**Kick-off memo: small six-axis robot arm**

Our buyers are integrators who build assembly and test cells for electronics plants. They quote fixed-price cells on table plates that are already drilled, and need a compact six-axis industrial arm for those plates. Plan for 1,500 a year.

**Work**
- Reach 600 mm from the vertical turning axis to the wrist centre.
- Carry 4 kg, gripper included, with its centre of mass up to 30 mm ahead of the tool face and 30 mm off its axis.
- At least 400°/s on the first three axes and 500°/s on the wrist axes. Turn at least 300° about the base.
- Repeat within ±0.05 mm.

**Fit**
- Four M8 screws on a 150 mm square; tool face to ISO 9409-1-31.5-4-M5.
- No more than 220 mm wide, to pass between part trays, and no more than 30 kg.
- Nine tool wires (1 A) and four 4 mm air lines must run inside the arm to the forearm.
- Our present cabinet controller drives it: 200 V servo outputs, 24 V and 5 V auxiliaries.

**Conditions and safety**
- Indoors, up to 40 °C, two shifts a day, IP40. No grease on the work.
- With power cut, every axis holds its pose, and the arm still knows its position after a weekend.
- Mechanical limits on the first three axes stop the arm at full speed with 4 kg (ISO 10218-1).
- A plant fitter can change any motor in the cell with hand tools.

**Money and means**
- Works cost under 6,000 dollars without the controller.
- We machine and assemble automation equipment. The tooling budget carries at most 15 metal moulds or dies, and we have no automated assembly line.

## Design

**What the 4 kg does at each axis**

I split the reach into a 100 mm forward offset of the shoulder, a 250 mm upper arm and a 250 mm forearm, which gives 600. The tool face lies 65 beyond the wrist centre, so the load's centre lies 95 beyond it.

The worst static case is the arm stretched level. With link masses estimated at 4.5, 2.5, 2.7 and 0.8 kg, J2 holds (4.5 × 0.12 + 2.5 × 0.25 + 2.7 × 0.39 + 0.8 × 0.52 + 4 × 0.595) × 9.81 = 49 N m. J3 holds about 19 N m. With the wrist bent square, J4 and J5 each hold about 4.1 N m. J6 holds 4 × 9.81 × 0.03 = 1.2 N m.

**Gears without play, motors out of the way**

One arc minute of play at J1 moves the tool face 665 × 0.00029 = 0.19 mm. That rules out ordinary planetary gearheads against ±0.05, so every axis gets a strain wave reducer. The gears take a large share of the money, so the motors are stock 200 V servos.

A motor in line with its reducer is the simplest drive. At J2, though, a 400 W motor and its brake add about 100 mm outside a cheek that already ends 69 from the middle, and half of 220 is 110. I lay the motor crosswise in the turret, 112 mm from the shoulder, and drive the reducer by a toothed belt. J3, J5 and J6 follow the same pattern. The arm is then 198 wide over its covers.

The belts also trim the ratios so that the motors top out near 6000 rpm:

| Axis | Motor | Total ratio | Rated / peak, N m | Speed |
|---|---|---|---|---|
| J1 | 400 W | 80 | 39 / 98 | 450°/s |
| J2 | 400 W | 80 | 51 / 127 | 450°/s |
| J3 | 150 W | 70 | 23 / 70 | 514°/s |
| J4 | 100 W | 64 | 7 / 21 | 555°/s |
| J5 | 50 W | 64 | 5.4 / 18 | 555°/s |
| J6 | 50 W | 50 | 3.7 / 12 | 720°/s |

J4 looks like a 50 W axis, but its hollow reducer drags about 0.1 N m at the input. It needs 4.1 / (50 × 0.7) + 0.1 = 0.22 N m, and a 50 W motor gives 0.16 × 45/35 = 0.21 through the belt. The 100 W motor gives 0.41.

A spring-applied brake sits on each motor shaft, where it can be small: 1.3 N m at J2 holds about 100 N m at the arm. Multi-turn encoders keep their count from two lithium cells in the turret. Diodes join the cells, so one can be changed at a time.

**Forks, and a hole down the middle**

The turret forks round the upper arm, and the upper arm round the elbow. A one-sided joint would leave the reducer's crossed roller bearing to take all the tilt. In the fork, a thin 60 × 78 bearing shares it from the far side, and its hollow trunnion, 52 in the bore, lets the harness through. J1 and J4 have hollow reducers for the same reason, with sleeves of 24 and 16.5 bore.

J2's peak of 127 N m passes through twelve M4 screws on a 63 circle: 127 / 0.0315 = 4.0 kN. At about 4 kN of clamp each and a friction of 0.15 they hold 7 kN.

The harness twists in the joints, so I leave at least 1.5 mm of free length for each degree. J4 gets 310 mm for 200° each way, laid as half a coil in the elbow. The air lines are 4 mm at the ports but 3 × 0.5 tube inside, which takes the twist in less length.

**Keeping the wrist short**

J6's motor could sit behind its reducer, but motor and brake are 68 mm long and would have to start outside the wrist drum's 30 mm radius. The load would move out to about 154 mm from J5 and ask 6.0 N m of a 5.4 N m reducer. Both wrist motors therefore lie in the forearm. J6's belt turns a cross shaft on the J5 axis, and a mitre pair turns the drive into the nose. Turning J5 also turns J6 a little, which the controller cancels.

The forearm is open on both sides for these motors. A post 56 wide and 15 thick in its rear wall ties deck, floor and the lower motor ledge to the J4 output screws.

The wrist's grease is closed in by O-rings, sealed bearings and two lip seals on hardened, ground collars. The centre of the tool flange stays closed.

**Stopping a runaway**

Stretched with 4 kg, the arm has about 3.5 kg m² about J1: ½ × 3.5 × 7.85² = 108 J. Six 8 mm polyurethane buffers in a row should take that in about 18 mm, at a peak of 2 × 108 / 0.018 = 12 kN.

Buffers in the path of the moving tooth would cost about 45° at each end and leave about 250° of turn. I put them in a groove below the tooth's channel instead, on both sides of a steel dog that slides. Only the dog's 11 mm horn stands in the tooth's path, so J1 keeps 340°.

At J2 a 12 mm hardened pin runs in an arc groove between two buffers forward and three backward. At full stretch 4 kg makes about 2.3 kg m² about J2: ½ × 2.3 × 7.85² = 71 J. Two of these buffers have under half the polyurethane of J1's six; three have two thirds, for two thirds of the energy. Squeezed like J1's, by 18 in 48, the three give way 13.5 mm, or 16° at the pin. The arm's flank lands on the turret just past 67°, so J2 turns back 50°; a range of 65° would leave the buffers under 3°. Forward, the table keeps the arm from reaching its stop stretched. Bent, it brings about 50 J, which two buffers take in 9 mm, or 11°. The flank lands there at about 167°, so J2 turns forward 155°.

At J3 a boss and a cast lug meet through one small buffer at each end of travel.

**Metal and tools for 1,500 a year**

The turret milled from solid would start as about 20 kg of aluminium, which the cost aim can't bear. High-pressure dies can't form the closed rooms. The base, four arms, wrist and outlet block are A356, gravity die cast, most with sand cores. That asks for 1° of draft or more where the die draws, 1.5 to 2 mm of stock on machined faces, and main walls of 4 to 7 mm, with 9 in the base's column.

Covers are moulded ABS. Those of the turret, upper arm and forearm each fit both sides, so eight covers need five moulds. With seven casting dies that makes twelve tools.

Motor plates and brackets are laser-cut and need no tool. The J4 to J6 plates are aluminium to carry heat, and the J1 and J4 motors also press on silicone pads against the castings. Shafts, trunnions and housings are turned. J1's stop tooth and dog are 42CrMo4.

**Building it, and getting back in**

Motor, plate, brake and pulley are built on the bench as one unit. The base ring, J1 reducer and belt, J1 motor, flange and turret go together first. Upper arm and elbow are then each lowered into their fork with their reducer, and trunnion and input housing centre them before any fork screw goes in. The wrist comes greased from the bench and gets its two input shafts in the fork. The harness is threaded with all axes at zero and tied with J3 at mid-travel, and the remaining motors are plugged in as they slide home. Slots in their plates tighten the belts. Driven pulleys have no flange at the free end, so a belt slides off sideways.

**Check against the brief**

The changes asked for below aren't in the model yet. The stops of J1 to J3 hold up its release for safety, the J1 motor's fixing because it alters the base's core box.

- Reach: met, 600 mm.
- Payload: met statically at J1 and J3 to J6. J2 isn't shown: 49 of 51 N m is a thinner margin than the estimated masses allow. They have to be worked out from the model before release; past 51, J2 needs a stronger reducer or lighter links. The brief allows no ban on a dwell at full stretch.
- Speed: met, 450°/s at the slowest main axis and 555°/s at the slowest wrist axis.
- Turn: met, 340°.
- Repeatability: to be tested.
- Table and tool faces: met, with holes for M8 on a 150 mm square and four M5 threads on a 31.5 mm circle.
- Width: met, 198 mm. Mass: met, 27 kg without outer cables.
- Wires: nine AWG28 cores reach the forearm. Their heat at 1 A, or 12.5 A/mm², in a full harness at 40 °C has yet to be worked out. Air: missed inside the arm, where the four lines are 3 mm tube with 2 mm bores against about 2.5, so grippers fill more slowly. The ports take 4 mm. Question to the buyer: will 2 mm bores do? Tube of 4 mm needs more length for J4's twist.
- Controller: met in voltage, with 200 V motors, 24 V brakes and 5 V encoders. Its data must still confirm 2.6 A a phase at J1 and J2, three times that at the peak, 1.8 A at 24 V and 0.5 A at 5 V.
- IP40, heat over two shifts, grease tightness: to be tested. Gear and belt life at that use must be calculated before release, as a broken belt can drop the arm.
- Holding without power: met. J3's brake gives 0.48 × 69.5 = 33 N m against 19. A brake can't hold past a broken belt, and the arm must be propped when a motor comes out.
- Position after a weekend: met, from the cells. 0.2 mA for 64 hours takes 13 mAh, and one cell holds over 1,000.
- Mechanical limits: J1 and J2 not shown. A motor still driving at the table's peak torque adds 98 × 0.29 = 28 J at J1 and 127 × 0.28 = 36 J at J2, and at three times its own rating about 60 J at either, so their buffers have to be sized again, then tested. J3 missed: it takes about 9 J, a 1 kg load at full speed, where 4 kg brings over 20. The controller may be what fails, so J3 needs bigger buffers, boss and lug, worked out for 4 kg at some cost in travel. Buffers are changed after a crash.
- Motor change in the cell: met at J2 to J6. Missed at J1, whose screws are reached through the foot, so the arm comes off its table. That motor's plate needs screws that a key reaches through the connector plate's opening; how the belt is then tightened has to be worked out. New J1 and J4 belts also need the harness drawn back.
- Tooling: met, 12 moulds and dies, core boxes apart.
- Cost: not costed. Stock motors, gravity dies, shared covers and laser-cut plates serve it. The parts list and the hours of hand assembly need pricing against 6,000 dollars before release.

design.py (build123d, millimetres) builds the pieces and their assembly, and ends with product, the parts list, where each made piece names the folder of its shop programs. Part 1 of 5:

FILE: design.py
"""Compact six-axis industrial robot arm: 600 mm reach, 4 kg payload. Each axis has a servo motor, a brake, a toothed belt and a strain wave reducer."""
import math
from collections import defaultdict, namedtuple
from contextlib import contextmanager
from functools import cache

from build123d import *


# Axes. The forearm points to -x; belts of J2, J3 and J5 lie on the -y side, cables and the J6 belt on the +y side.
SHOULDER_OFFSET, SHOULDER_HEIGHT = 100, 320
UPPER_ARM, FOREARM, FLANGE_REACH = 250, 250, 65
J2 = Vector(-SHOULDER_OFFSET, 0, SHOULDER_HEIGHT)
J3 = J2 + (0, 0, UPPER_ARM)
J5 = J3 + (-FOREARM, 0, 0)
X, Y, Z = Vector(1, 0, 0), Vector(0, 1, 0), Vector(0, 0, 1)
RANGE = {1: [-170, 170], 2: [-155, 50], 3: [-51, 225], 4: [-200, 200], 5: [-135, 135], 6: [-360, 360]}

# Shop sizes
DRAFT = 1  # degrees, on castings
STOCK = 1.5  # on the machined faces of castings
CAST_R = 2  # in the corners of cored rooms
PRINT = 20  # a casting's skin runs on by this much past its open faces
LEAD_IN, SHAFT_EDGE = 0.5, 0.3
SLIP = 0.04  # comes off a spigot or shaft that slides into its bore
PRESS, STEEL_PRESS = 0.015, 0.005  # come off the seat of a bearing's outer ring: N7 in aluminium, K6 in steel
WARM_PRESS = 0.0005  # of its diameter, comes off a thin bearing's seat in aluminium, which then grips up to 70 degrees C; these bearings have C3 play
DOWEL_PRESS = 0.02  # comes off the reamer for a hardened m6 pin
Buffer = namedtuple("Buffer", "d length seat")
BUFFERS = {1: Buffer(8, 20, 8.5), 2: Buffer(12, 12, 13), 3: Buffer(10, 8, 10.1)}  # polyurethane, at the stops of these axes
ZERO_MARK, ZERO_MARK_DEPTH = 2.5, 1  # a setting blade drops into the grooves on both sides of a joint at its zero
ZERO_PIN = 4  # a setting pin does so at J2 and J3
PITCH = {3: 0.5, 4: 0.7, 5: 0.8, 6: 1, 8: 1.25, 10: 1, 12: 1, 24: 1.5}
CLEAR = {3: 3.4, 4: 4.5, 5: 5.5, 6: 6.6, 8: 9}
DRILL_POINT = 140

# Base
FOOT, FOOT_T, FOOT_R, FOOT_BOLTS, FOOT_SEAT, FOOT_OPENING = 180, 17.5, 15, 150, 13.5, 135
FOOT_DOWELS = [(-75, -55), (-75, 55)]
FOOT_STEP, FOOT_STEP_STOCK, SCALLOP_TOP = 65, 1.5, 42  # the cast steps at the corners, and the scallops in the box over the rear ones
FOOT_SEAT_D, FOOT_SEATS = 63, [(-91, 91), (78, 97)]  # a disc cutter faces the steps for M8 washers, ISO 7089, and rounds their edges
COLUMN_R, COLUMN_FOOT, COLUMN_TOP, COLUMN_WALL, BASE_WALL = 80, 15, 169, 9, 6
BOX_END, BOX_FLOOR = 155, 4
BOX_SECTION = [(67, -10), (67, 122), (56, 146), (50, 179)]  # y, z
BOX_ROOF = [(BOX_END + PRINT, 151), (78, 168.5), (0, 168.5)]  # x, z
PAD_Y, PAD_Z, PAD_PITCH = 77, 153.5, 37
BOTTOM_D, BOTTOM_SEAT, BOTTOM_PCD = 152, 5, 144
PLUG_AT = (86, 18, 163.5)
BASE_EARTH, BASE_BOND, PLATE_BOND = (Vector(141, -55, z) for z in (30, 44, 58))  # for the power cable, the arm and the connector plate
HEAT_PAD, HEAT_PAD_Z, HEAT_GAP = (40, 36, 4), 57, 3  # between the J1 motor and a wall of the base
RING_TOP, RING_PCD, RING_SPIGOT, RING_PLAY = 188, 144, 134, 0.2
RING_BOTTOM, J1_SEAT, TURRET_SEAT, TURRET_PCD, TURRET_PILOT = 148, 170, 199, 124, 72
TURRET_PIN, TURRET_PIN_D, TURRET_BOLT_ANGLES = (0, -50), 8, (16, 46, 153, 164)
RING_BORE, CHANNEL_D, CHANNEL_DEPTH = 116, 133, 8  # the striker's tooth runs in this channel
# The J1 stop: a dog slides in a groove under the channel, between two rows of buffers. A row takes the arm's 100 J in about 18 mm
DOG_GROOVE_R, DOG_T, DOG_FOOT, DOG_HORN, DOG_PLAY, J1_BUFFER_ROW = 61.8, 6, 28, 11, 0.5, 6
STRIKER_X, STRIKER_W, STRIKER_T, STRIKER_SCREWS = (-79, -44), 25, 5, [(-50.5, -6.5), (-50.5, 6.5)]  # its nose meets a screw in the ring's range stop thread
STRIKER_TOOTH_X, J1_OVERRUN = (-65.8, -58.5), 0.6  # its tooth meets the dog's horn so many degrees beyond the range of J1

# Connector plate: places as y, z
SHEET, TAPPED_SHEET = 2, 3
PLATE_SECTION = [(65.5, 5.5), (65.5, 121.5), (54.5, 145.5), (53, 152.5)]
PLATE_SCREWS = [(-43, 146), (43, 146), (-58, 12), (58, 12)]
GLAND_CENTRE, GLAND_PLATE_D, GLAND_PLATE_PCD, GLAND_PITCH = (-15, 57), 97, 88, 38
GLANDS = [(GLAND_CENTRE[0] + k * GLAND_PITCH / 2, GLAND_CENTRE[1]) for k in (-1, 1)]
EARTH_AT, DSUB_AT, VENT_AT = (-38, 33), (26, 125), (42, 19)
SCREEN_STUDS = [(-22, 87), (-8, 87)]  # for the cables' screens
PLATE_STUD = (-47, 102)  # the connector plate's own earth
SIGNAL_CABLE_D, POWER_CABLE_D = 11, 16
AIR_PORTS = [(50, 97 - 20 * k) for k in range(4)]
BLANK_AT, BLANK_PITCH = (-22, 124), 47
DSUB_PITCH, DSUB_BODY, DSUB_PLAY = 25, (19.3, 10.7), 0.45  # DE-9, IEC 60807
RING_TERMINAL, TOOTHED_WASHER = 1, 0.5  # their thickness under an earth screw or nut

# Arm 1, in the product's frame
LOBE_SPAN, LOBE_ANGLE, TOP_LOBE_R, LOW_LOBE_R, WAIST_R = 103, 39, 58, 60, 70
LOBES = Pos(J2.X, J2.Z) * Rot(0, 0, -LOBE_ANGLE)
RIM_Y, COVER_H, COVER_SLOPE, COVER_WALL, COVER_SEAT, COVER_WELL, COVER_EDGE_R = 86, 13, 32, 2.5, 3, 12.5, 2
ARM_WALL = 5
J2_DRIVE_Y, J2_CABLE_Y, CHEEK_WALL = -62, 62, 7
ARM1_SCREWS = [(x, k * y) for x, y in ((0, 51.5), (117, 51.5)) for k in (1, -1)]  # along and across the lobes
TURRET_FRONT = [(-23, 296.5), (-52, 278), (-72, 222), (-72, 200)]  # x, z
BROW_R = 25  # between the turret's front and its roof
TURRET_PLAN = [(-90, 66), (57, 66), (80, 29)]  # x, y
TURRET_ROOF = [(80, 269), (57, 290), (27, 304), (10, 301.5)]  # x, z
TURRET_FLOOR, BAY_SEAT = 207, 213
NICHE_BACK, NICHE_HALF = -49.5, 34.5  # in the turret's front, over its four front screws
SEAM_SLOPE = 40
SEAM = Plane(Pos(18, 0, 304) * Rot(0, SEAM_SLOPE, 0))  # where the top cover lies
TOP_COVER_SCREWS = [(11, -57.5), (11, 57.5), (75, 0)]
ARM1_USER_THREADS = [(48, 212), (48, 251)]
J2_PIN_D, J2_PIN_L, J2_PIN_THREAD = 12, 35, 6  # ISO 8735: a screw in its thread draws it out, and frees arm 2
J2_STOP_R, J2_STOP_ANGLE, J2_STOP_BOSS_Y, J2_OVERRUN, J2_BUFFER_ROWS = 48.5, -80, 84, 0.3, (2, 3)  # buffers at the forward and the backward end
J2_ZERO, J3_ZERO = (48, 70), (44.5, -45)  # radius and angle of the setting pin's holes
ARM1_EARTH, ARM2_EARTH, ARM3_EARTH, ARM4_EARTH = (80, -35), (-30, 155), (-16, 48), (155, -28.5)
TIE_BAR_PITCH, TIE_BAR_LIFT, ARM1_TIE_BAR, ARM2_TIE_BAR = 44, 5, 66, 112
TIE_BRIDGE, TIE_SLOT, TIE_STRIP = 9, (2.5, 5), 11  # metal that a cable tie goes round, its slot, and the strip's width
BAY_POST, ARM2_BRIDGE = (6, 37), (-2, 62)  # cast bars for cable ties

# Boards and cells in the turret's bay, places as x, y
BOARD_T, STANDOFF = 1.6, 30
CONTROL_AT, CONTROL_SIZE, CONTROL_HOLES = (46, -17), (34, 54), [(-13, -23), (13, -23), (13, 23)]
BATTERY_AT, BATTERY_SIZE, BATTERY_HOLES = (50, -17), (32, 34), [(-11, 12), (11, -12)]
HOST_NETS, ENCODER_NETS, BACKUP_NETS = ["+5V", "GND", "BAT_LOW"], ["+5V", "GND", "VBAT"], ["VBAT", "GND"]
CELLS_AT, CELL_D, CELL_L = Pos(51, 29, BAY_SEAT) * Rot(0, 0, 32), 17, 33.5

# Arm 2, about J2
DRUM_R, DRUM_HALF, FORK_R, FLANK_R = 57.5, 60.5, 49, 1250
CHEEK_BOTTOM, HEEL_R, HEEL_CORNER = 65.5, 57, 37
J3_DRIVE_Y, J3_CABLE_Y = -70, 67
CROTCH = [(J3_DRIVE_Y - 1, 320), (J3_DRIVE_Y - 1, 160), (-30, 138), (30, 138), (J3_CABLE_Y, 158), (J3_CABLE_Y, 320)]  # y, z
SCOOP_R, SCOOP_SLOPE, SCOOP_FOOT = 78, 53.5, (50, 91)
ARM2_SCREWS = [(k * 42.5, z) for z in (130, UPPER_ARM) for k in (1, -1)]
FRONT_SCOOP, FRONT_SCOOP_R, FRONT_SCOOP_SLOPE = 58.5, 30, 51.5  # half its width, and its corners
J3_LUG, J3_LUG_R, J3_LUG_BUFFER = (-138.5, -86), (53, 62.5), -82  # the stop lug's angles and radii, and the angle of the buffer in its end
ARM2_USER_THREAD = Vector(47.5, 76, 141)

# Arm 3, about J3
ELBOW_SECTION = [(40, -72), (54, -25), (54, 38), (40, 51), (23, 61)]  # y, z
ELBOW_FRONT, ELBOW_REAR, ELBOW_WALL = -61, 54, 4.5
ELBOW_DRIVE_Y, ELBOW_CABLE_Y = J3_DRIVE_Y + 1, J3_CABLE_Y - 1.5
ELBOW_BACK = [(40, -80), (69, -80), (84, -27), (84, 14), (54, 69), (40, 69)]  # x, z
ELBOW_PLAN = [(40, 60), (66, 60), (90, 36)]  # x, y
ELBOW_SCREWS = [(k * y, z) for y, z in ((46, 36), (35, -65)) for k in (1, -1)]
ELBOW_PAD_X, ELBOW_PAD_Z, ELBOW_PAD_PITCH, ELBOW_PAD_R = 13, 62, 25, 4
LAMP_AT = (-20, 15, 60)
STOP_BOSSES, STOP_BOSS_D = [(-38, -61, 44), (-52.5, -68.5, 24.5)], 12
J3_STOP_R, J3_BOSS_BUFFER = 58, 164.5  # the longer boss and the buffer beside it; they meet the lug about 1 degree beyond the range of J3
ELBOW_BRACKET_SCREWS, ELBOW_TIE = [(12, 46), (28, 46)], (20, 30)
J4_SEAT = -50
ELBOW_FRONT_INSIDE = J4_SEAT + 4  # the back of the front wall, round the J4 reducer's seat
ELBOW_HEAT_PAD, ELBOW_HEAT_PAD_X = (40, 30, 3.5), 31  # between the J4 motor and the floor

# Arm 4 and wrist, about J5
FORE_HALF, FORE_END, FORE_WALL, TIP_R = 43, 185, 4, 30.5
FORE_TOP, FORE_DECK, FLARE, SADDLE = 47, 39, (20, 78), (112, 144)
FORK_HALF, FORK_WALL, FORK_ROOT, FORK_ROOT_R = 31.5, 5, 74, 9
FORE_SCREWS = [(-26.5, 0), (12, 26.5), (12, -26.5), (78, 41.5), (78, -41.5), (178, 0)]
FORE_USER_THREADS = [[Vector(x, k * 39, z) for k in (-1, 1)] for x, z in ((0, TIP_R), (85, FORE_TOP))]
FORE_COVER_WALL = 2
FORE_COVER_SIDE = [(-40, 5), (76, 5), (85, 13), (181, 13), (187, 0)]  # x, height
FORE_COVER_SECTION = [(52, 1), (32, 13)]  # z, height
FORE_BRACKET_X, LEDGE_Z, LEDGE_EDGE = 158, 28, 22.5
FORE_POST_HALF, FORE_POST_T = 28, 15  # a post in the rear wall ties deck, floor and lower motor ledge to the J4 output screws
BLOCK_FRONT, BLOCK_TOP, BLOCK_EAVES, BLOCK_APEX = 156, 59, 46, 166
BLOCK_PORTS, BLOCK_PORT_X, BLOCK_DSUB_Z = [(-30, 45.5), (-21, 50), (21, 50), (30, 45.5)], 165, 51
BLOCK_SCREWS = [(150, -12.5), (150, 12.5)]
BLOCK_DSUB_TILT, BLOCK_DSUB_SINK = 10, 1.3  # the socket looks up, so that a plug's hood clears the forearm
WRIST_R, WRIST_SEAM_Y, WRIST_FAR_Y, WRIST_FLOOR_Y = 30, -14, 30.5, -9
BAND_Y, BAND_STEP = 13, 0.3  # the drum's middle band stands proud of its far end
NOSE_BACK, NOSE_FRONT, NOSE_EDGE_R = -33, -59.5, 2.5
NECK_PAD_HALF, NECK_PAD_Z, NECK_THREADS = 9.5, 21, [(-28.5, -5.5), (-28.5, 5.5)]
J6_SEAT = -39
GREASE_PLUG, GREASE_PLUG_SEAT, SEALING_RING = 10, 26.5, (10.2, 14, 1)  # DIN 908 and DIN 7603, in the back of the drum
TOOL_PCD, TOOL_PILOT, TOOL_RECESS = 31.5, 40, 20  # ISO 9409-1-31.5-4-M5

# Drives
Key = namedtuple("Key", "size length")
KEYWAY = {3: (1.8, 1.4), 4: (2.5, 1.8), 5: (3, 2.3)}  # DIN 6885: the depth in the shaft and in the hub
Hub = namedtuple("Hub", "d length screw")
HUBS = {14: Hub(23, 7, 4), 8: Hub(15, 5, 3)}  # of a motor's pulley, by its bore
Motor = namedtuple("Motor", "frame length pilot pcd bolts shaft shaft_l socket brake_d brake_l belt_z key")  # belt_z: from its face to the middle of its belt
MOTOR_400 = Motor(60, 85.5, 50, 70, 4, 14, 36, 52, 56, 14, 24, Key(5, 10))
MOTOR_150 = Motor(40, 80.5, 30, 46, 2, 8, 29, 52, 38, 12, 20.5, Key(3, 8))
MOTOR_100 = Motor(40, 67.5, 30, 46, 2, 8, 29, 41, 32, 12, 19.5, None)
MOTOR_50 = Motor(40, 56.5, 30, 46, 2, 8, 29, 34, 32, 12, 20.5, None)
POWER_SOCKET_Y, ENCODER_SOCKET_Y, BRAKE_SOCKET_Y, SOCKET_LIFT = -4, -14, -8, 4.5
MOTOR_PLATE, FLAT, TENSION = 3, 0.5, 3  # plate thickness, depth of a shaft's flat, travel in the slots
J4_MOTOR_LIFT = 4  # the J4 motor goes in so much nearer to its reducer; its pulley's flange passes the belt from 3.4 on
Belt = namedtuple("Belt", "width teeth driver driven")
BELTS = {1: Belt(9, 100, 30, 48), 2: Belt(9, 116, 32, 50), 3: Belt(6, 136, 33, 45), 4: Belt(6, 70, 35, 45), 5: Belt(4, 97, 30, 24), 6: Belt(4, 94, 24, 24)}
Tooth = namedtuple("Tooth", "pitch land back groove depth")
TOOTH = Tooth(3, 0.38, 0.8, 2, 1.28)  # 3GT, good for 20 N on each mm of width; the peaks ask 17 at J2, 15 at J3 and 8 at the wrist
PULLEY_FLANGE, END_GAP = 0.5, 0.3  # a shaft ends this far short of its pulley's face, so that the end screw clamps
Hollow = namedtuple("Hollow", "od flange pcd bolts thread body depth out_z in_z bore shaft out_d out_pcd in_d in_pcd")
HOLLOW_25 = Hollow(115, 9, 102, 12, 4, 90, 27.5, 21, -33.5, 29, 35, 76, 57, 42, 35.5)
HOLLOW_17 = Hollow(84, 7, 74, 12, 3, 64, 28.5, 20, -35.5, 19, 24, 54, 40, 32, 25.5)
Flat = namedtuple("Flat", "od pcd thread first_bolt pilot ring length out_d out_bolts teeth_d teeth_z pulley_z key")
FLAT_25 = Flat(107, 97, 4, 6, 66, 25, 40, 84, 12, 63.5, (22, 32), (-26, -14), Key(3, 10))  # at J2
FLAT_20 = Flat(90, 80, 3, 15, 54, 21, 29, 70, 8, 51, (20, 28), (-21, -12), Key(3, 8))  # at J3
GENERATOR_BORE, GENERATOR_HUB_Z, GENERATOR_KEY, GENERATOR_KEY_Z = 12, (9, 23.5), Key(4, 8), 17
SHAFT_NUT, THREAD_END, THREAD_RELIEF = (22, 4), 27.8, (10.4, 2)  # KM1, DIN 981, on M12 x 1
CIRCLIP_GROOVE, CIRCLIP_SLOT, CIRCLIP_T, CIRCLIP_Z = 23, 1.1, 1, -4  # DIN 472, for a bore of 22
Seal = namedtuple("Seal", "shaft outside width")
SHAFT_SEAL, SHAFT_SEAL_Z, WRIST_SEAL = Seal(15, 26, 7), -1, Seal(8, 15, 3)  # each runs on a collar that is induction-hardened and plunge-ground, DIN 3760
WRIST_RAMP_D, WRIST_RAMP_L = 7.2, 1  # a cone leads the wrist seal's lip onto its collar; its small end is the shoulder for a 686 bearing
FLAT_OUT_PCD, FLAT_PILOT_L, WEB = 63, 4.5, 8
O_RING_CORD, O_RING_GROOVE, O_RING_WIDTH, O_RING_Z, OUTPUT_O_RING = 1.5, 1.2, 2, 1.8, 53
TRUNNION_D, TRUNNION_PILOT, TRUNNION_PCD, TRUNNION_FLANGE = 60, 62, 69, 75
MINI_OD, MINI_PCD, MINI_L, MINI_OUT_D, MINI_OUT_PCD, MINI_PILOT = 54, 46, 17, 36, 29, 28  # round flat size 14 gearing, 50 x 11, at J5 and J6
MINI_GENERATOR_Z, MINI_BEARING_Z, J5_INPUT_PCD = (4, 7.6), 10, 34
MINI_BACK_O_RING, MINI_OUT_O_RING, MINI_SPACER = 34, 9, (7.6, 8.9, 4.1)
WRIST_TRUNNION_D, WRIST_TRUNNION_PCD, WRIST_BELT_Y, WRIST_MOTOR_Z = 30, 37, 41, 20.5
MITRE_MODULE, MITRE_TEETH, MITRE_BACK, MITRE_SCREW = 0.8, 20, 16, 13
J6_BEARING_X, CROSS_BEARINGS_Y = -26, (20, 30)


# ---------------------------------------------------------------- sketches and features

def polar(radius, angle):
    return radius * math.cos(math.radians(angle)), radius * math.sin(math.radians(angle))


def chord_angle(chord, radius):
    return 2 * math.degrees(math.asin(chord / 2 / radius))


def bolt_circle(pcd, count, start=0, centre=(0, 0)):
    spots = [polar(pcd / 2, start + 360 * k / count) for k in range(count)]
    return [(centre[0] + u, centre[1] + v) for u, v in spots]


def pair(pitch, centre=(0, 0)):
    return [(centre[0] + k * pitch / 2, centre[1]) for k in (-1, 1)]


def square(pitch, centre=(0, 0)):
    return [(centre[0] + i * pitch / 2, centre[1] + k * pitch / 2) for i in (-1, 1) for k in (-1, 1)]


def at_x(x, spots):
    return [Vector(x, y, z) for y, z in spots]


def at_y(y, spots):
    return [Vector(x, y, z) for x, z in spots]


def at_z(z, spots):
    return [Vector(x, y, z) for x, y in spots]


def on(place, spots, z=0):
    return [(place * Pos(u, v, z)).position for u, v in spots]


def flat(place, spots):
    return [(p.X, p.Y) for p in on(place, spots)]


def frame(origin, z_dir, x_dir=None):
    return Plane(origin, x_dir or (Y if abs(z_dir.X) > 0.5 else X), z_dir).location


def left_right(half):
    return half + [(-u, v) for u, v in reversed(half)]


def up_down(half):
    return half + [(u, -v) for u, v in reversed(half)]


def outline(corners, radius=0):
    turning = sum(a[0] * b[1] - b[0] * a[1] for a, b in zip(corners, corners[1:] + corners[:1]))
    with BuildSketch() as shape:
        Polygon(*(corners if turning > 0 else corners[::-1]), align=None)
        if radius:
            fillet(shape.vertices(), radius)
    return shape.sketch


def oblong(u0, u1, v0, v1, radius=0):
    return outline([(u0, v0), (u1, v0), (u1, v1), (u0, v1)], radius)


def discs(d, spots=((0, 0),)):
    with BuildSketch() as shape:
        with Locations(*spots):
            Circle(d / 2)
    return shape.sketch


def arc_slot(radius, start, sweep, width):
    with BuildSketch() as shape:
        with BuildLine(mode=Mode.PRIVATE):
            path = CenterArc((0, 0), radius, start, sweep)
        SlotArc(path, width)
    return shape.sketch


def sector(r0, r1, start, end):
    with BuildSketch() as shape:
        Circle(r1)
        Circle(r0, mode=Mode.SUBTRACT)
        Polygon((0, 0), polar(2 * r1, start), polar(2 * r1, end), align=None, mode=Mode.INTERSECT)
    return shape.sketch


def buffer_groove(buffer, radius, angles):
    """Its ends bear on the first and the last buffer."""
    short = chord_angle((buffer.seat - buffer.d) / 2, radius)
    return arc_slot(radius, angles[0] + short, angles[-1] - angles[0] - 2 * short, buffer.seat)


def hexagon(across_flats):
    with BuildSketch() as shape:
        RegularPolygon(across_flats / 2, 6, major_radius=False)
    return shape.sketch


def pierced(shape, *holes):
    with BuildSketch() as blank:
        add(shape)
        for hole in holes:
            add(hole, mode=CUT)
    return blank.sketch


def grown(sketch, amount):
    if not amount:
        return sketch
    with BuildSketch() as shape:
        add(sketch)
        offset(amount=amount, kind=Kind.INTERSECTION)
    return shape.sketch


def waisted(r0, r1, span, waist):
    """Two lobes, span apart along x, joined by hollow arcs of radius waist."""
    along = (span ** 2 + (r0 + waist) ** 2 - (r1 + waist) ** 2) / (2 * span)
    centre, far = Vector(along, math.sqrt((r0 + waist) ** 2 - along ** 2)), Vector(span, 0)
    a, b = centre * (r0 / (r0 + waist)), far + (centre - far) * (r1 / (r1 + waist))
    with BuildSketch() as shape:
        with BuildLine():
            ThreePointArc(a, (-r0, 0), (a.X, -a.Y))
            ThreePointArc((a.X, -a.Y), (along, waist - centre.Y), (b.X, -b.Y))
            ThreePointArc((b.X, -b.Y), (span + r1, 0), b)
            ThreePointArc(b, (along, centre.Y - waist), a)
        make_face()
    return shape.sketch


ADD, CUT, KEEP = Mode.ADD, Mode.SUBTRACT, Mode.INTERSECT


def extrude_x(sketch, x0, x1, mode=ADD):
    extrude(Plane.YZ.offset(min(x0, x1)) * sketch, abs(x1 - x0), dir=X, mode=mode)


def extrude_y(sketch, y0, y1, mode=ADD):
    extrude(Plane.XZ.offset(-min(y0, y1)) * sketch, abs(y1 - y0), dir=Y, mode=mode)


def extrude_z(sketch, z0, z1, mode=ADD):
    extrude(Plane.XY.offset(min(z0, z1)) * sketch, abs(z1 - z0), dir=Z, mode=mode)


def cored_room(sketch, y0, y1):
    with BuildPart() as room:
        extrude_y(sketch, y0, y1)
        fillet(room.faces().filter_by(Axis.Y).edges(), CAST_R)
    return room.part


def drafted(sketch, half, mode=ADD, parting=Plane.XZ):
    extrude(parting * sketch, half, both=True, taper=DRAFT, mode=mode)


def broken(profile, size=LEAD_IN):
    """A turned profile of (diameter, z) corners, counter-clockwise, as (radius, z) with its outside corners chamfered."""
    corners, out = [Vector(d / 2, z) for d, z in profile], []
    for before, here, after in zip(corners[-1:] + corners, corners, corners[1:] + corners[:1]):
        a, b = here - before, after - here
        if size and here.X and a.normalized().cross(b.normalized()).Z > 0.99:
            edge = min(size, 0.3 * a.length, 0.3 * b.length)
            out += [here - a.normalized() * edge, here + b.normalized() * edge]
        else:
            out.append(here)
    return [(p.X, p.Y) for p in out]


def turned(profile, edge=LEAD_IN, mode=ADD):
    revolve(Plane.XZ * outline(broken(profile, edge)), Axis.Z, mode=mode)


def tube(bore, outside, z0, z1):
    return [(bore, z0), (outside, z0), (outside, z1), (bore, z1)]


# A machined feature starts at its points and goes depth into the metal, against out.
# kind: drill, ream, tap, flat (counterbore), recess (milled circle), bore (a fit with a lead-in), back (faced from behind),
# slit (faced from behind, from the edge), pocket (size is its outline, points is its plane) or face (all above the point comes off).
Feature = namedtuple("Feature", "name kind size depth out points")


def tap_drill(d):
    return round(d - PITCH[d] + 0.001, 1)


def through(d, thickness):
    """The depth of a thread that is tapped right through."""
    return thickness + 2 * PITCH[d]


@cache
def hole_shape(kind, d, depth):
    with BuildPart() as hole:
        if kind in ("tap", "drill"):
            core, end = (tap_drill(d), depth + 2 * PITCH[d]) if kind == "tap" else (d, depth)
            point = core / 2 / math.tan(math.radians(DRILL_POINT / 2))
            turned([(0, -end - point), (core, -end), *([(core, -depth), (d, -depth)] if kind == "tap" else []), (d, 0), (0, 0)], 0)
        elif kind == "ream":
            turned([(0, -depth - 1 - d / 2 / math.tan(math.radians(DRILL_POINT / 2))), (d - 0.2, -depth - 1), (d - 0.2, -depth), (d, -depth), (d, 0), (0, 0)], 0)
        elif kind == "bore":
            turned([(0, -depth), (d, -depth), (d, -LEAD_IN), (d + 2 * LEAD_IN, 0), (0, 0)], 0)
        else:
            turned(tube(0, d, -depth, 0), 0)
    return hole.part


def machine(features):
    for f in features:
        if f.kind == "face":
            split(bisect_by=Plane(f.points[0], z_dir=f.out), keep=Keep.BOTTOM)
        elif f.kind == "pocket":
            extrude(f.points * f.size, f.depth, dir=-f.out, mode=CUT)
        else:
            add([frame(p, f.out) * hole_shape(f.kind, f.size, f.depth) for p in f.points], mode=CUT)


def side(y):
    return Plane.XZ.offset(-y)


def zero_mark(axis, start, end, out, depth=ZERO_MARK_DEPTH):
    start, end = Vector(start), Vector(end)
    with BuildSketch() as groove:
        SlotCenterToCenter((end - start).length, ZERO_MARK)
    return Feature(f"zero mark of J{axis}", "pocket", groove.sketch, depth, out, Plane((start + end) / 2, end - start, out))


def earth_features(at, out):
    """The seat is cut bright, and masked when the piece is painted."""
    return [Feature("earth seat", "flat", 12, STOCK, out, [at + out * STOCK]), Feature("earth screw", "tap", 4, through(4, 7), out, [at])]


def d_sub_body(margin=0):
    width, height = (size / 2 + margin for size in DSUB_BODY)
    return oblong(-width, width, -height, height, 2.5)


# ---------------------------------------------------------------- belt drives: where the motors lie

def pitch_radius(teeth):
    return teeth * TOOTH.pitch / (2 * math.pi)


def centres(belt):
    """The distance between the pulleys at which the belt is taut."""
    r0, r1 = pitch_radius(belt.driver), pitch_radius(belt.driven)
    free = belt.teeth * TOOTH.pitch - math.pi * (r0 + r1)
    return (free + math.sqrt(free ** 2 - 8 * (r1 - r0) ** 2)) / 4


J2_MOTOR_X, J2_MOTOR_Z = flat(LOBES, [(centres(BELTS[2]), 0)])[0]
WRIST_MOTOR_Y = WRIST_BELT_Y - MOTOR_50.belt_z
MOTOR_AT = {  # each in the frame of the link that carries it
    1: frame((centres(BELTS[1]), 0, J1_SEAT + HOLLOW_25.in_z - 6 - MOTOR_400.belt_z), Z),
    2: frame((J2_MOTOR_X, J2_DRIVE_Y + sum(FLAT_25.pulley_z) / 2 + MOTOR_400.belt_z, J2_MOTOR_Z), -Y),
    3: frame((0, J3_DRIVE_Y + sum(FLAT_20.pulley_z) / 2 + MOTOR_150.belt_z, UPPER_ARM - centres(BELTS[3])), -Y, -Z),
    4: frame((J4_SEAT - HOLLOW_17.in_z - 1.5 + MOTOR_100.belt_z, 0, -centres(BELTS[4])), -X, Z),
    5: frame((math.sqrt(centres(BELTS[5]) ** 2 - WRIST_MOTOR_Z ** 2), -WRIST_MOTOR_Y, WRIST_MOTOR_Z), -Y),
    6: frame((math.sqrt(centres(BELTS[6]) ** 2 - WRIST_MOTOR_Z ** 2), WRIST_MOTOR_Y, -WRIST_MOTOR_Z), Y),
}
WRIST_BELT_SLOPE = math.degrees(math.asin(WRIST_MOTOR_Z / centres(BELTS[6])))
# The screws beside the wrist's pulleys stand in line with the belts and square to them, clear of both strands.
J5_INPUT_BOLTS, WRIST_TRUNNION_BOLTS = (bolt_circle(pcd, 4, WRIST_BELT_SLOPE) for pcd in (J5_INPUT_PCD, WRIST_TRUNNION_PCD))
MINI_OUT_PINS = bolt_circle(MINI_OUT_PCD, 2)
MINI_OUT_BOLTS = [spot for k, spot in enumerate(bolt_circle(MINI_OUT_PCD, 10)) if k % 5]
MotorPlate = namedtuple("MotorPlate", "motor corners radius screws thread slot_angle")
PLATES = {
    1: MotorPlate(MOTOR_400, [(30, -32), (30, 32), (-36, 49), (-61, 49), (-61, -29), (-79, -29), (-79, -49), (-36, -49)], 4, [(-49, 40), (-49, -40), (-67, -40)], 6, 0),
    2: MotorPlate(MOTOR_400, [(30, -31), (30, 31), (22, 46), (12, 45), (-30, 29.5), (-48, -14), (-31, -32), (-16, -43), (-4, -43)], 6, [(17, 38), (-39, -13), (-10, -36.5)], 4, -LOBE_ANGLE),
    3: MotorPlate(MOTOR_150, up_down([(20.5, 21), (7, 35), (-7, 35), (-20.5, 21)]), 3, [(0, -28), (0, 28)], 4, 0),
    4: MotorPlate(MOTOR_100, up_down([(20.5, 21), (7, 32), (-7, 32), (-20.5, 21)]), 3, [(0, -26.5), (0, 26.5)], 4, 0),
    5: MotorPlate(MOTOR_50, [(-20.5, -20.3), (20.5, -20.3), (20.5, -2), (44, -2), (44, 12.5), (20.5, 18), (18, 20.3), (-15, 20.3), (-20.5, 15)], 3, [(27.5, 10.5), (38, 5.5)], 3, 0),
}
PLATES[6] = PLATES[5]


def plate_screws(axis, z=0):
    return on(MOTOR_AT[axis], PLATES[axis].screws, z)


def motor_well(axis, margin):
    return grown(outline(PLATES[axis].corners, PLATES[axis].radius), margin)


def motor_way(motor):
    """The opening that a motor and its sockets pass."""
    h, corner = motor.frame / 2 + 2, motor.frame / 12
    return outline([(h, h - corner), (h - corner, h), (corner - h, h), (-h, h - corner), (-h, corner - h), (corner - h, -h), (h, -h), (h + 9, -20.5), (h + 9, 3), (h, 3)])


def flat_bolts(u, centre=(0, 0)):
    return bolt_circle(u.pcd, 12, u.first_bolt, centre)


def flat_output_bolts(u):
    return bolt_circle(FLAT_OUT_PCD, u.out_bolts, 180 / u.out_bolts)


def housing_bolts(u, centre=(0, 0)):
    return bolt_circle(u.pilot + 8, 4, 0, centre)


def cheek_features(u, centre, drive_y, cable_y, zero):
    """Both cheeks of the fork at J2 or J3, for the reducer u."""
    near, far = drive_y - CHEEK_WALL, cable_y + CHEEK_WALL
    return [
        Feature("housing seat", "recess", u.pilot + 21, STOCK, -Y, at_y(near - STOCK, [centre])),
        Feature("housing bore", "bore", u.pilot, CHEEK_WALL + 2, -Y, at_y(near, [centre])),
        Feature("reducer seat", "back", u.od + 3, 2, -Y, at_y(drive_y, [centre])),
        Feature("reducer screw seats", "flat", {3: 6.5, 4: 8}[u.thread], STOCK + CAST_R, -Y, at_y(near - STOCK - CAST_R, flat_bolts(u, centre))),
        Feature("reducer screws", "drill", CLEAR[u.thread], CHEEK_WALL + 2, -Y, at_y(near, flat_bolts(u, centre))),
        Feature("housing screws", "tap", 3, through(3, CHEEK_WALL), -Y, at_y(near, housing_bolts(u, centre))),
        Feature("trunnion seat", "recess", TRUNNION_FLANGE + 0.6, STOCK, Y, at_y(far + STOCK, [centre])),
        Feature("trunnion bore", "bore", TRUNNION_PILOT, CHEEK_WALL + 2, Y, at_y(far, [centre])),
        Feature("trunnion screws", "tap", 3, through(3, CHEEK_WALL), Y, at_y(far, bolt_circle(TRUNNION_PCD, 4, 45, centre))),
        Feature("hole for the setting pin", "ream", ZERO_PIN, CHEEK_WALL + STOCK + 1, Y, at_y(far + STOCK, flat(Pos(*centre), [polar(*zero)]))),
    ]


def hub_features(u, near, drive_y, far, zero):
    """The link inside the fork at J2 or J3: the reducer on one side, the thin bearing on the other."""
    seat = drive_y + u.length
    return [
        Feature("reducer room", "recess", u.od + 1.5, seat - 3 - near, -Y, [Vector(0, near, 0)]),
        Feature("reducer pilot", "bore", u.out_d, 3, -Y, [Vector(0, seat - 3, 0)]),
        Feature("O-ring seat", "recess", OUTPUT_O_RING + 2 * O_RING_CORD, O_RING_GROOVE, -Y, [Vector(0, seat, 0)]),
        Feature("shaft relief", "recess", 18, 7, -Y, [Vector(0, seat, 0)]),
        Feature("6900 bearing seat", "bore", 22 - PRESS, 6 - O_RING_GROOVE, -Y, [Vector(0, seat + O_RING_GROOVE, 0)]),
        Feature("output screws", "drill", CLEAR[4], WEB + 1, -Y, at_y(seat, flat_output_bolts(u))),
        Feature("bearing shoulder", "recess", 72, 22, Y, [Vector(0, far, 0)]),
        Feature("thin bearing seat", "bore", 78 * (1 - WARM_PRESS), 10, Y, [Vector(0, far, 0)]),
        Feature("hole for the setting pin", "ream", ZERO_PIN, 6, Y, at_y(far, [polar(*zero)])),
        Feature("output screw seats", "flat", 8, 4, Y, at_y(seat + WEB + 0.5, flat_output_bolts(u))),
    ]


def rim_features(y, screws, thread):
    return [f for k in (-1, 1) for f in (Feature("cover rim", "face", None, STOCK, Y * k, [Y * k * y]),
                                         Feature("cover screws", "tap", thread, 7, Y * k, at_y(k * y, screws)))]


def tie_bar_features(y, spots):
    return [Feature("tie bar seats", "flat", 10, STOCK, Y, at_y(y + STOCK, spots)), Feature("tie bar screws", "tap", 3, 5, Y, at_y(y, spots))]


# ---------------------------------------------------------------- base

@cache
def foot_steps():
    """What the die leaves free over the two foot bolts on the +y side."""
    bolt, floor = FOOT_BOLTS / 2, FOOT_SEAT + FOOT_STEP_STOCK
    corner, box_side = bolt - FOOT_STEP, BOX_SECTION[0][0]
    with BuildPart() as steps:
        extrude_z(outline([(-FOOT_STEP, FOOT_STEP), (1 - FOOT_STEP, 110), (-110, 110), (-110, FOOT_STEP)], corner), floor - 2, FOOT_T + 1)
        extrude_z(outline([(FOOT_STEP, box_side), (FOOT_STEP - 1, 110), (110, 110), (110, box_side)]), floor - 2, FOOT_T + 1)
        with Locations((bolt, bolt, floor - 2)):
            Cone(corner + 0.5, bolt - box_side - 0.1, SCALLOP_TOP - floor + 2, align=(Align.CENTER, Align.CENTER, Align.MIN))
        split(bisect_by=Plane(Pos(0, FOOT_STEP, floor) * Rot(-DRAFT, 0, 0)))
    return steps.part


@cache
def base_skin():
    with BuildPart() as skin:
        drafted(outline([(0, BOX_FLOOR - 1), (BOX_END + PRINT, BOX_FLOOR - 1), *BOX_ROOF]), 70)
        extrude_x(outline(left_right(BOX_SECTION), 3), -1, 200, KEEP)
        with BuildPart():
            drafted(oblong(-FOOT / 2 - 1, FOOT / 2 + 1, -PRINT, FOOT_T), FOOT / 2 + 1)
            extrude_z(oblong(-FOOT / 2 - 2, FOOT / 2 + 2, -FOOT / 2, FOOT / 2, FOOT_R + 2), -30, 30, KEEP)
        with BuildSketch(Plane.XZ) as column:
            Polygon((0, 10), (COLUMN_R + 9, 10), (COLUMN_R + 9, COLUMN_FOOT), (COLUMN_R, COLUMN_FOOT), (COLUMN_R, COLUMN_TOP + PRINT), (0, COLUMN_TOP + PRINT), align=None)
            fillet(column.vertices().sort_by_distance((COLUMN_R, COLUMN_FOOT, 0))[0], 8.5)
        revolve(axis=Axis.Z)
        drafted(oblong(-46, 46, PAD_Z - 10.5, PAD_Z + 10.5), PAD_Y + STOCK)
        add([foot_steps(), mirror(foot_steps(), Plane.XZ, mode=Mode.PRIVATE)], mode=CUT)
    return skin.part


@cache
def base_casting():
    inner, ledge = COLUMN_R - COLUMN_WALL, MOTOR_AT[1].position.Z + MOTOR_PLATE
    motor_x, wall_y, wall_top = MOTOR_AT[1].position.X, -MOTOR_400.frame / 2 - HEAT_GAP, HEAT_PAD_Z + HEAT_PAD[1] / 2 + 2
    with BuildPart() as room:
        extrude_y(outline([(0, BOX_FLOOR + BASE_WALL), (BOX_END + PRINT, BOX_FLOOR + BASE_WALL), *[(x, z - BASE_WALL) for x, z in BOX_ROOF]]), -70, 70)
        extrude_x(grown(outline(left_right(BOX_SECTION)), -BASE_WALL), 30, 200, KEEP)
        with BuildPart() as column:
            extrude_z(discs(2 * inner), FOOT_T, COLUMN_TOP - 9)
            fillet(column.edges().filter_by(GeomType.CIRCLE), CAST_R)
        extrude_z(discs(FOOT_OPENING), -PRINT, FOOT_T)
        extrude_z(discs(2 * COLUMN_R), COLUMN_TOP - 9, COLUMN_TOP, CUT)  # top flange
        extrude_z(discs(13, bolt_circle(RING_PCD + 4, 8, 22.5)), COLUMN_TOP - 17, COLUMN_TOP, CUT)
        extrude_z(discs(36, [PLUG_AT[:2]]), PLUG_AT[2] - 8, COLUMN_TOP, CUT)
        extrude_x(discs(13, PLATE_SCREWS), BOX_END - 13, 200, CUT)
        for k in (-1, 1):
            extrude_y(oblong(-46, 46, PAD_Z - 9, COLUMN_TOP), k * 68, k * COLUMN_R, CUT)
            extrude_z(oblong(30, 52, k * 32, k * COLUMN_R, 6), ledge + 1, ledge + 9, CUT)  # motor ledges
        extrude_z(oblong(16, 45, -32, -48, 6), ledge + 1, ledge + 9, CUT)
        extrude_z(oblong(motor_x - 24, motor_x + 24, wall_y, wall_y - BASE_WALL, CAST_R), BOX_FLOOR, wall_top, CUT)  # the wall and rib that take the motor's heat
        extrude_z(oblong(motor_x - BASE_WALL / 2, motor_x + BASE_WALL / 2, wall_y - 1, -COLUMN_R), BOX_FLOOR, wall_top, CUT)
        extrude_x(oblong(BASE_EARTH.Y + 6, -COLUMN_R, BASE_EARTH.Z - 6, PLATE_BOND.Z + 6, 4), BASE_EARTH.X - 12, BASE_EARTH.X, CUT)
        extrude_z(discs(14, flat(MOTOR_AT[1], PLATES[1].screws)), ledge - STOCK, ledge + 2, CUT)
    with BuildPart() as casting:
        add(base_skin())
        extrude_y(oblong(-100, BOX_END + STOCK, -STOCK, COLUMN_TOP + STOCK), -100, 100, KEEP)
        add(room.part, mode=CUT)
    return casting.part


def base_features():
    pads = [(k * PAD_PITCH, PAD_Z) for k in (-1, 0, 1)]
    return [
        Feature("mounting face", "face", None, STOCK, -Z, [Vector()]),
        Feature("relief under the foot", "pocket", oblong(-15, 15, -105, 105, 10), 2, -Z, Plane.XY),
        Feature("bottom plate recess", "recess", BOTTOM_D + 2, BOTTOM_SEAT, -Z, [Vector()]),
        Feature("bottom plate screws", "tap", 3, 6, -Z, at_z(BOTTOM_SEAT, bolt_circle(BOTTOM_PCD, 4, 45))),
        Feature("M8 mounting holes", "drill", CLEAR[8] + 1, FOOT_T + 1, -Z, at_z(0, square(FOOT_BOLTS))),
        Feature("dowel holes", "ream", 8, FOOT_T + 1, -Z, at_z(0, FOOT_DOWELS)),
        Feature("motor plate seats", "flat", 16, STOCK, -Z, plate_screws(1, MOTOR_PLATE - STOCK)),
        Feature("ring face", "face", None, STOCK, Z, [Z * COLUMN_TOP]),
        Feature("ring bore", "bore", RING_SPIGOT, 11, Z, [Z * COLUMN_TOP]),
        Feature("ring screws", "tap", 5, 10, Z, at_z(COLUMN_TOP, bolt_circle(RING_PCD, 8, 22.5))),
        Feature("plug seat", "recess", 32, COLUMN_TOP - PLUG_AT[2], Z, at_z(COLUMN_TOP, [PLUG_AT[:2]])),
        Feature("plug thread", "tap", 24, through(24, 8), Z, [Vector(PLUG_AT)]),
        Feature("motor plate screws", "tap", 6, through(6, 9), Z, plate_screws(1, MOTOR_PLATE + 9)),
        *[Feature("side pad", "pocket", oblong(-60, 60, k * PAD_Y, k * (PAD_Y + 22), 10), 25, Z, Plane.XY.offset(COLUMN_TOP)) for k in (-1, 1)],
        Feature("connector plate face", "face", None, STOCK, X, [X * BOX_END]),
        Feature("connector plate screws", "tap", 4, 8, X, at_x(BOX_END, PLATE_SCREWS)),
        Feature("earth screws", "tap", 4, 8.5, X, [BASE_EARTH, BASE_BOND, PLATE_BOND]),
        Feature("bolt seats", "slit", FOOT_SEAT_D, 4, -Z, at_z(FOOT_SEAT, up_down(FOOT_SEATS))),
        *[Feature("side pad threads", "tap", 6, 11, Y * k, at_y(k * PAD_Y, pads)) for k in (-1, 1)],
    ]


def make_base():
    with BuildPart() as base:
        add(base_casting())
        machine(base_features())
    return base.part


CHANNEL_FLOOR = RING_TOP - CHANNEL_DEPTH
DOG_FLOOR = CHANNEL_FLOOR - BUFFERS[1].length
J1_BUFFER_ANGLES = sorted(way * (chord_angle(DOG_FOOT + BUFFERS[1].d, DOG_GROOVE_R) / 2 + k * chord_angle(BUFFERS[1].d, DOG_GROOVE_R)) for way in (-1, 1) for k in range(J1_BUFFER_ROW))
RING_PROFILE = [(HOLLOW_25.body, RING_BOTTOM), (RING_SPIGOT - RING_PLAY, RING_BOTTOM), (RING_SPIGOT - RING_PLAY, COLUMN_TOP), (2 * COLUMN_R - 1, COLUMN_TOP),
                (2 * COLUMN_R - 1, RING_TOP), (CHANNEL_D, RING_TOP), (CHANNEL_D, CHANNEL_FLOOR), (RING_BORE, CHANNEL_FLOOR), (RING_BORE, J1_SEAT), (HOLLOW_25.body, J1_SEAT)]
RING_FEATURES = [
    Feature("relief over the plug", "recess", 32, RING_TOP - COLUMN_TOP + 1, Z, at_z(RING_TOP, [PLUG_AT[:2]])),
    Feature("ring screws", "drill", CLEAR[5], 20, Z, at_z(RING_TOP, bolt_circle(RING_PCD, 8, 22.5))),
    Feature("ring screw seats", "flat", 9, 7, Z, at_z(RING_TOP, bolt_circle(RING_PCD, 8, 22.5))),
    Feature("thread for a range stop", "tap", 6, 11, Z, [Vector(73, 0, RING_TOP)]),
    Feature("reducer screws", "tap", 4, 9, Z, at_z(J1_SEAT, bolt_circle(HOLLOW_25.pcd, 12))),
    Feature("groove for the stop dog", "pocket", buffer_groove(BUFFERS[1], DOG_GROOVE_R, J1_BUFFER_ANGLES), BUFFERS[1].length, Z, Plane.XY.offset(CHANNEL_FLOOR)),
    zero_mark(1, (-COLUMN_R - 1, 0, RING_TOP), (6 - COLUMN_R, 0, RING_TOP), Z),
]


def make_base_ring():
    with BuildPart() as ring:
        turned(RING_PROFILE)
        machine(RING_FEATURES)
    return ring.part


J1_OUTPUT = J1_SEAT + HOLLOW_25.out_z

J1_FLANGE_BOTTOM = J1_OUTPUT - 2
TURRET_BOLTS = up_down([polar(TURRET_PCD / 2, angle) for angle in TURRET_BOLT_ANGLES])
J1_FLANGE_PROFILE = [(27.2, J1_OUTPUT + 2), (44.2, J1_OUTPUT + 2), (44.2, J1_OUTPUT), (HOLLOW_25.out_d, J1_OUTPUT), (HOLLOW_25.out_d, J1_FLANGE_BOTTOM), (134, J1_FLANGE_BOTTOM),
                     (134, TURRET_SEAT), (TURRET_PILOT - SLIP, TURRET_SEAT), (TURRET_PILOT - SLIP, TURRET_SEAT + 3), (44, TURRET_SEAT + 3), (27.2, TURRET_SEAT - 3)]
J1_FLANGE_FEATURES = [
    Feature("output screws", "drill", CLEAR[4], 12, Z, at_z(TURRET_SEAT + 3, bolt_circle(HOLLOW_25.out_pcd, 12))),
    Feature("output screw seats", "flat", 7.5, 5.5, Z, at_z(TURRET_SEAT + 3, bolt_circle(HOLLOW_25.out_pcd, 12))),
    Feature("turret screws", "tap", 5, through(5, TURRET_SEAT - J1_FLANGE_BOTTOM), Z, at_z(TURRET_SEAT, TURRET_BOLTS)),
    Feature("turret's dowel", "ream", TURRET_PIN_D - DOWEL_PRESS, 11, -Z, at_z(J1_FLANGE_BOTTOM, [TURRET_PIN])),
    Feature("striker seat", "pocket", oblong(-75, STRIKER_X[1] + 3.5, -(STRIKER_W + SLIP) / 2, (STRIKER_W + SLIP) / 2, 3.25), STRIKER_T, -Z, Plane.XY.offset(J1_FLANGE_BOTTOM)),
    Feature("striker screws", "tap", 4, through(4, 5), -Z, at_z(J1_FLANGE_BOTTOM + STRIKER_T, STRIKER_SCREWS)),
]


def make_j1_flange():
    with BuildPart() as flange:
        turned(J1_FLANGE_PROFILE)
        machine(J1_FLANGE_FEATURES)
    return flange.part


STRIKER_TOP, STRIKER_BOTTOM = J1_FLANGE_BOTTOM + STRIKER_T, J1_FLANGE_BOTTOM - CHANNEL_DEPTH


def striker_features():
    (nose, tail), (outer, inner), below = STRIKER_X, STRIKER_TOOTH_X, Plane.XY.offset(STRIKER_BOTTOM)
    at_horn = [Rot(0, 0, k * (RANGE[1][1] + J1_OVERRUN - 180)) * oblong(outer - 8, inner + 8, -k * DOG_HORN / 2, k * 7.5, 5.5) for k in (-1, 1)]
    return [
        *[Feature("step", "pocket", oblong(x0, x1, -20, 20, 5.5), CHANNEL_DEPTH, -Z, below) for x0, x1 in ((nose - 4, outer), (inner, tail + 4))],
        *[Feature("flank of the tooth", "pocket", flank, CHANNEL_DEPTH, -Z, below) for flank in at_horn],
        Feature("screws", "drill", CLEAR[4], STRIKER_T + 1, -Z, at_z(J1_FLANGE_BOTTOM, STRIKER_SCREWS)),
        zero_mark(1, (nose - 3, 0, STRIKER_TOP), (nose + 2, 0, STRIKER_TOP), Z, STRIKER_T + 0.5),
    ]


def make_j1_striker():
    with BuildPart() as striker:
        extrude_z(oblong(*STRIKER_X, -STRIKER_W / 2, STRIKER_W / 2), STRIKER_BOTTOM, STRIKER_TOP)
        machine(striker_features())
    return striker.part


# ---------------------------------------------------------------- arm 1: the turret

def lobes(margin=0):
    return waisted(TOP_LOBE_R + margin, LOW_LOBE_R + margin, LOBE_SPAN, WAIST_R - margin)


def turret_side():
    with BuildSketch() as shape:
        add(outline([*TURRET_FRONT, (80, 200), (80, 282), (40, 306.5)]))
        fillet(shape.vertices().sort_by_distance(TURRET_FRONT[0])[1:], 6)
        fillet(shape.vertices().sort_by_distance(TURRET_FRONT[0])[0], BROW_R)
    return shape.sketch


def turret_plan(past=0):
    front, corner, back = TURRET_PLAN
    return outline(up_down([front, corner, (back[0] + past, back[1] - past * (corner[1] - back[1]) / (back[0] - corner[0]))]), 6)


@cache
def turret_body():
    with BuildPart() as body:
        drafted(turret_side(), 70)
        extrude_z(turret_plan(past=5), 190, 320, KEEP)
    return body.part


@cache
def turret_lobes():
    with BuildPart() as cheeks:
        drafted(LOBES * lobes(RIM_Y * math.tan(math.radians(DRAFT))), RIM_Y + PRINT)
    return cheeks.part


ARM1_TIE_SCREWS = flat(LOBES, [(ARM1_TIE_BAR, k * TIE_BAR_PITCH / 2) for k in (-1, 1)])
ARM1_TIE_Y = J2_CABLE_Y + CHEEK_WALL + TIE_BAR_LIFT
BOARD_SEATS = flat(Pos(*CONTROL_AT), CONTROL_HOLES) + flat(Pos(*BATTERY_AT), BATTERY_HOLES)
CELL_SPOTS, CELL_SCREWS = [(0, -CELL_D / 2), (0, CELL_D / 2)], [(-15, -6), (-15, 6)]
NECK_D = 131
J2_PIN_AT = J2 + at_y(J2_STOP_BOSS_Y, [polar(J2_STOP_R, J2_STOP_ANGLE)])[0]
ARM1_EARTH_AT = at_y(ARM1_TIE_Y, flat(LOBES, [ARM1_EARTH]))[0]


def niche(margin=0):
    return oblong(-90, NICHE_BACK + margin, -NICHE_HALF - margin, NICHE_HALF + margin, 5 + margin)


@cache
def arm1_casting():
    motor, motor_y, shoulder = Pos(J2_MOTOR_X, J2_MOTOR_Z), MOTOR_AT[2].position.Y, [(J2.X, J2.Z)]
    floor = J2_CABLE_Y + CHEEK_WALL + STOCK
    with BuildPart() as bay:
        extrude_y(grown(turret_side(), -ARM_WALL), -70, 70)
        extrude_z(grown(turret_plan(past=5), -ARM_WALL), TURRET_FLOOR, 320, KEEP)
        for pad in (motor_well(2, 5), grown(motor_way(MOTOR_400), 4)):
            extrude_y(motor * pad, -70, motor_y + 8, CUT)
        extrude(SEAM * discs(12, TOP_COVER_SCREWS), 12, both=True, mode=CUT)
        extrude_z(discs(8, BOARD_SEATS), TURRET_FLOOR, BAY_SEAT + STOCK, CUT)
        extrude_z(discs(10, flat(CELLS_AT, CELL_SCREWS)), TURRET_FLOOR, BAY_SEAT + STOCK, CUT)
        extrude_z(discs(8, [BAY_POST]), TURRET_FLOOR, 320, CUT)
        extrude_z(niche(ARM_WALL - 0.5), TURRET_FLOOR, 320, CUT)
    with BuildPart() as cheek_rooms:
        for k in (-1, 1):
            add(cored_room(LOBES * lobes(-ARM_WALL), k * floor, k * 100))
        extrude_y(LOBES * discs(10, ARM1_SCREWS), -100, 100, CUT)
        extrude_y(discs(8, ARM1_TIE_SCREWS), floor, ARM1_TIE_Y + STOCK, CUT)
        extrude_y(LOBES * discs(11, [ARM1_EARTH]), floor, ARM1_TIE_Y + STOCK, CUT)
        extrude_y(Pos(J2.X, J2.Z) * arc_slot(J2_STOP_R, J2_STOP_ANGLE - 6, 12, J2_PIN_D + 8), floor, J2_STOP_BOSS_Y, CUT)
        extrude_y(motor * motor_well(2, 2), -floor, motor_y - STOCK)
        extrude_y(motor * motor_way(MOTOR_400), -floor, motor_y + 9)
        extrude_y(LOBES * discs(70, [(LOBE_SPAN + 8, 0)]), 55, floor)  # cable window
    with BuildPart() as casting:
        add(turret_lobes())
        extrude_y(oblong(-200, 100, 150, 400), -RIM_Y - STOCK, RIM_Y + STOCK, KEEP)
        extrude_y(oblong(-200, 100, 150, 400), J2_DRIVE_Y - 1, J2_CABLE_Y, CUT)
        extrude_y(discs(FLAT_25.od + 1, shoulder), J2_DRIVE_Y - 1, J2_DRIVE_Y + STOCK)
        add(turret_body())
        extrude_z(discs(NECK_D), TURRET_SEAT - STOCK, TURRET_FLOOR - 2)
        extrude_z(niche(), TURRET_FLOOR, 320, CUT)
        add(bay.part, mode=CUT)
        add(cheek_rooms.part, mode=CUT)
    return casting.part


def arm1_features():
    cells = flat(CELLS_AT, CELL_SCREWS)
    return [
        Feature("J1 flange face", "recess", 136, 5, -Z, [Z * (TURRET_SEAT - 5)]),
        Feature("J1 flange pilot", "bore", TURRET_PILOT, 10, -Z, [Z * TURRET_SEAT]),
        Feature("J1 flange screws", "drill", CLEAR[5], 9, -Z, at_z(TURRET_SEAT, TURRET_BOLTS)),
        Feature("J1 flange screw seats", "flat", 10, STOCK, Z, at_z(TURRET_FLOOR, TURRET_BOLTS)),
        Feature("hole for the dowel that clocks the arm", "drill", TURRET_PIN_D + 0.1, 6, -Z, at_z(TURRET_SEAT, [TURRET_PIN])),
        Feature("board screws", "tap", 3, through(3, BAY_SEAT + STOCK - TURRET_SEAT), -Z, at_z(TURRET_SEAT, BOARD_SEATS)),
        Feature("battery bracket screws", "tap", 4, through(4, BAY_SEAT + STOCK - TURRET_SEAT), -Z, at_z(TURRET_SEAT, cells)),
        *rim_features(RIM_Y, flat(LOBES, ARM1_SCREWS), 4),
        *cheek_features(FLAT_25, (J2.X, J2.Z), J2_DRIVE_Y, J2_CABLE_Y, J2_ZERO),
        Feature("motor plate seat", "pocket", motor_well(2, 2), STOCK, -Y, Plane(MOTOR_AT[2]).offset(STOCK)),
        Feature("motor plate screws", "tap", 4, through(4, 8), -Y, plate_screws(2)),
        Feature("stop pin", "ream", J2_PIN_D - DOWEL_PRESS, J2_STOP_BOSS_Y - J2_CABLE_Y + 1, Y, [J2_PIN_AT]),
        *tie_bar_features(ARM1_TIE_Y, ARM1_TIE_SCREWS),
        *earth_features(ARM1_EARTH_AT, Y),
        *[Feature("threads for user brackets", "tap", 4, through(4, ARM_WALL), Y * k, at_y(k * TURRET_PLAN[1][1], ARM1_USER_THREADS)) for k in (-1, 1)],
        Feature("board seats", "flat", 10, STOCK, Z, at_z(BAY_SEAT + STOCK, BOARD_SEATS)),
        Feature("battery bracket seats", "flat", 11, STOCK, Z, at_z(BAY_SEAT + STOCK, cells)),
        Feature("top cover rim", "pocket", oblong(-14, 96, -80, 80, 10), STOCK, SEAM.z_dir, SEAM.offset(STOCK)),
        Feature("top cover screws", "tap", 4, 6.5, SEAM.z_dir, on(SEAM.location, TOP_COVER_SCREWS)),
    ]


@cache
def arm1_open_casting():
    with BuildPart() as casting:
        add(arm1_casting())
        extrude(SEAM.offset(STOCK) * oblong(-14, 110, -80, 80), 50, mode=CUT)
    return casting.part


def make_arm_1():
    with BuildPart() as arm:
        add(arm1_open_casting())
        machine(arm1_features())
    return arm.part


# ---------------------------------------------------------------- arm 2: the upper arm

def arm2_side(margin=0):
    return Rot(0, 0, 90) * waisted(DRUM_R + margin, FORK_R + margin, UPPER_ARM, FLANK_R - margin)


def arm2_cheek(margin=0):
    whole = arm2_side(margin)
    with BuildSketch() as cheek:
        with Locations((0, CHEEK_BOTTOM + HEEL_R + 150)):
            SlotCenterToCenter(300, 2 * (HEEL_R + margin), rotation=90)
        add(whole, mode=KEEP)
        fillet(cheek.vertices().filter_by(lambda v: v.Y < 120 and abs(v.X) > 1), HEEL_CORNER + margin)
    return cheek.sketch


def cut_fork(margin):
    """The gap between the cheeks, and the scoops that the forearm folds into."""
    extrude_x(grown(outline(CROTCH, 8), margin), -70, 70, CUT)
    for turn in (0, 180):
        with Locations(Rot(0, 0, turn) * Pos(SCOOP_FOOT[0], 0, SCOOP_FOOT[1]) * Rot(0, SCOOP_SLOPE, 0) * Pos(0, 0, SCOOP_R) * Rot(0, -90, 0)):
            scoop = Cylinder(SCOOP_R + margin, 200, mode=Mode.PRIVATE)
        add(scoop & Solid.make_box(200, J3_CABLE_Y - J3_DRIVE_Y + 1 + 2 * margin, 300, Plane((-100, J3_DRIVE_Y - 1 - margin, 0))), mode=CUT)
    half, folded = FRONT_SCOOP + margin, Pos(0, 0, UPPER_ARM) * Rot(0, -90 - FRONT_SCOOP_SLOPE, 0)
    extrude(folded * oblong(-half, half, -half, half, FRONT_SCOOP_R + margin), 200, mode=CUT)


ARM2_TIE_SCREWS = [(k * TIE_BAR_PITCH / 2, ARM2_TIE_BAR) for k in (-1, 1)]
ARM2_TIE_Y = J3_CABLE_Y + CHEEK_WALL + TIE_BAR_LIFT
RANGE_STOPS, RANGE_STOP_BOSS_Y = [(40, 65), (-40, 65)], DRUM_HALF - 15
J2_GROOVE_FLOOR = DRUM_HALF - BUFFERS[2].length
J2_RING_R = J2_STOP_R + BUFFERS[2].seat / 2 + ARM_WALL  # inside the arm a full wall backs the stop groove and its buffers
ARM2_EARTH_AT = at_y(ARM2_TIE_Y, [ARM2_EARTH])[0]
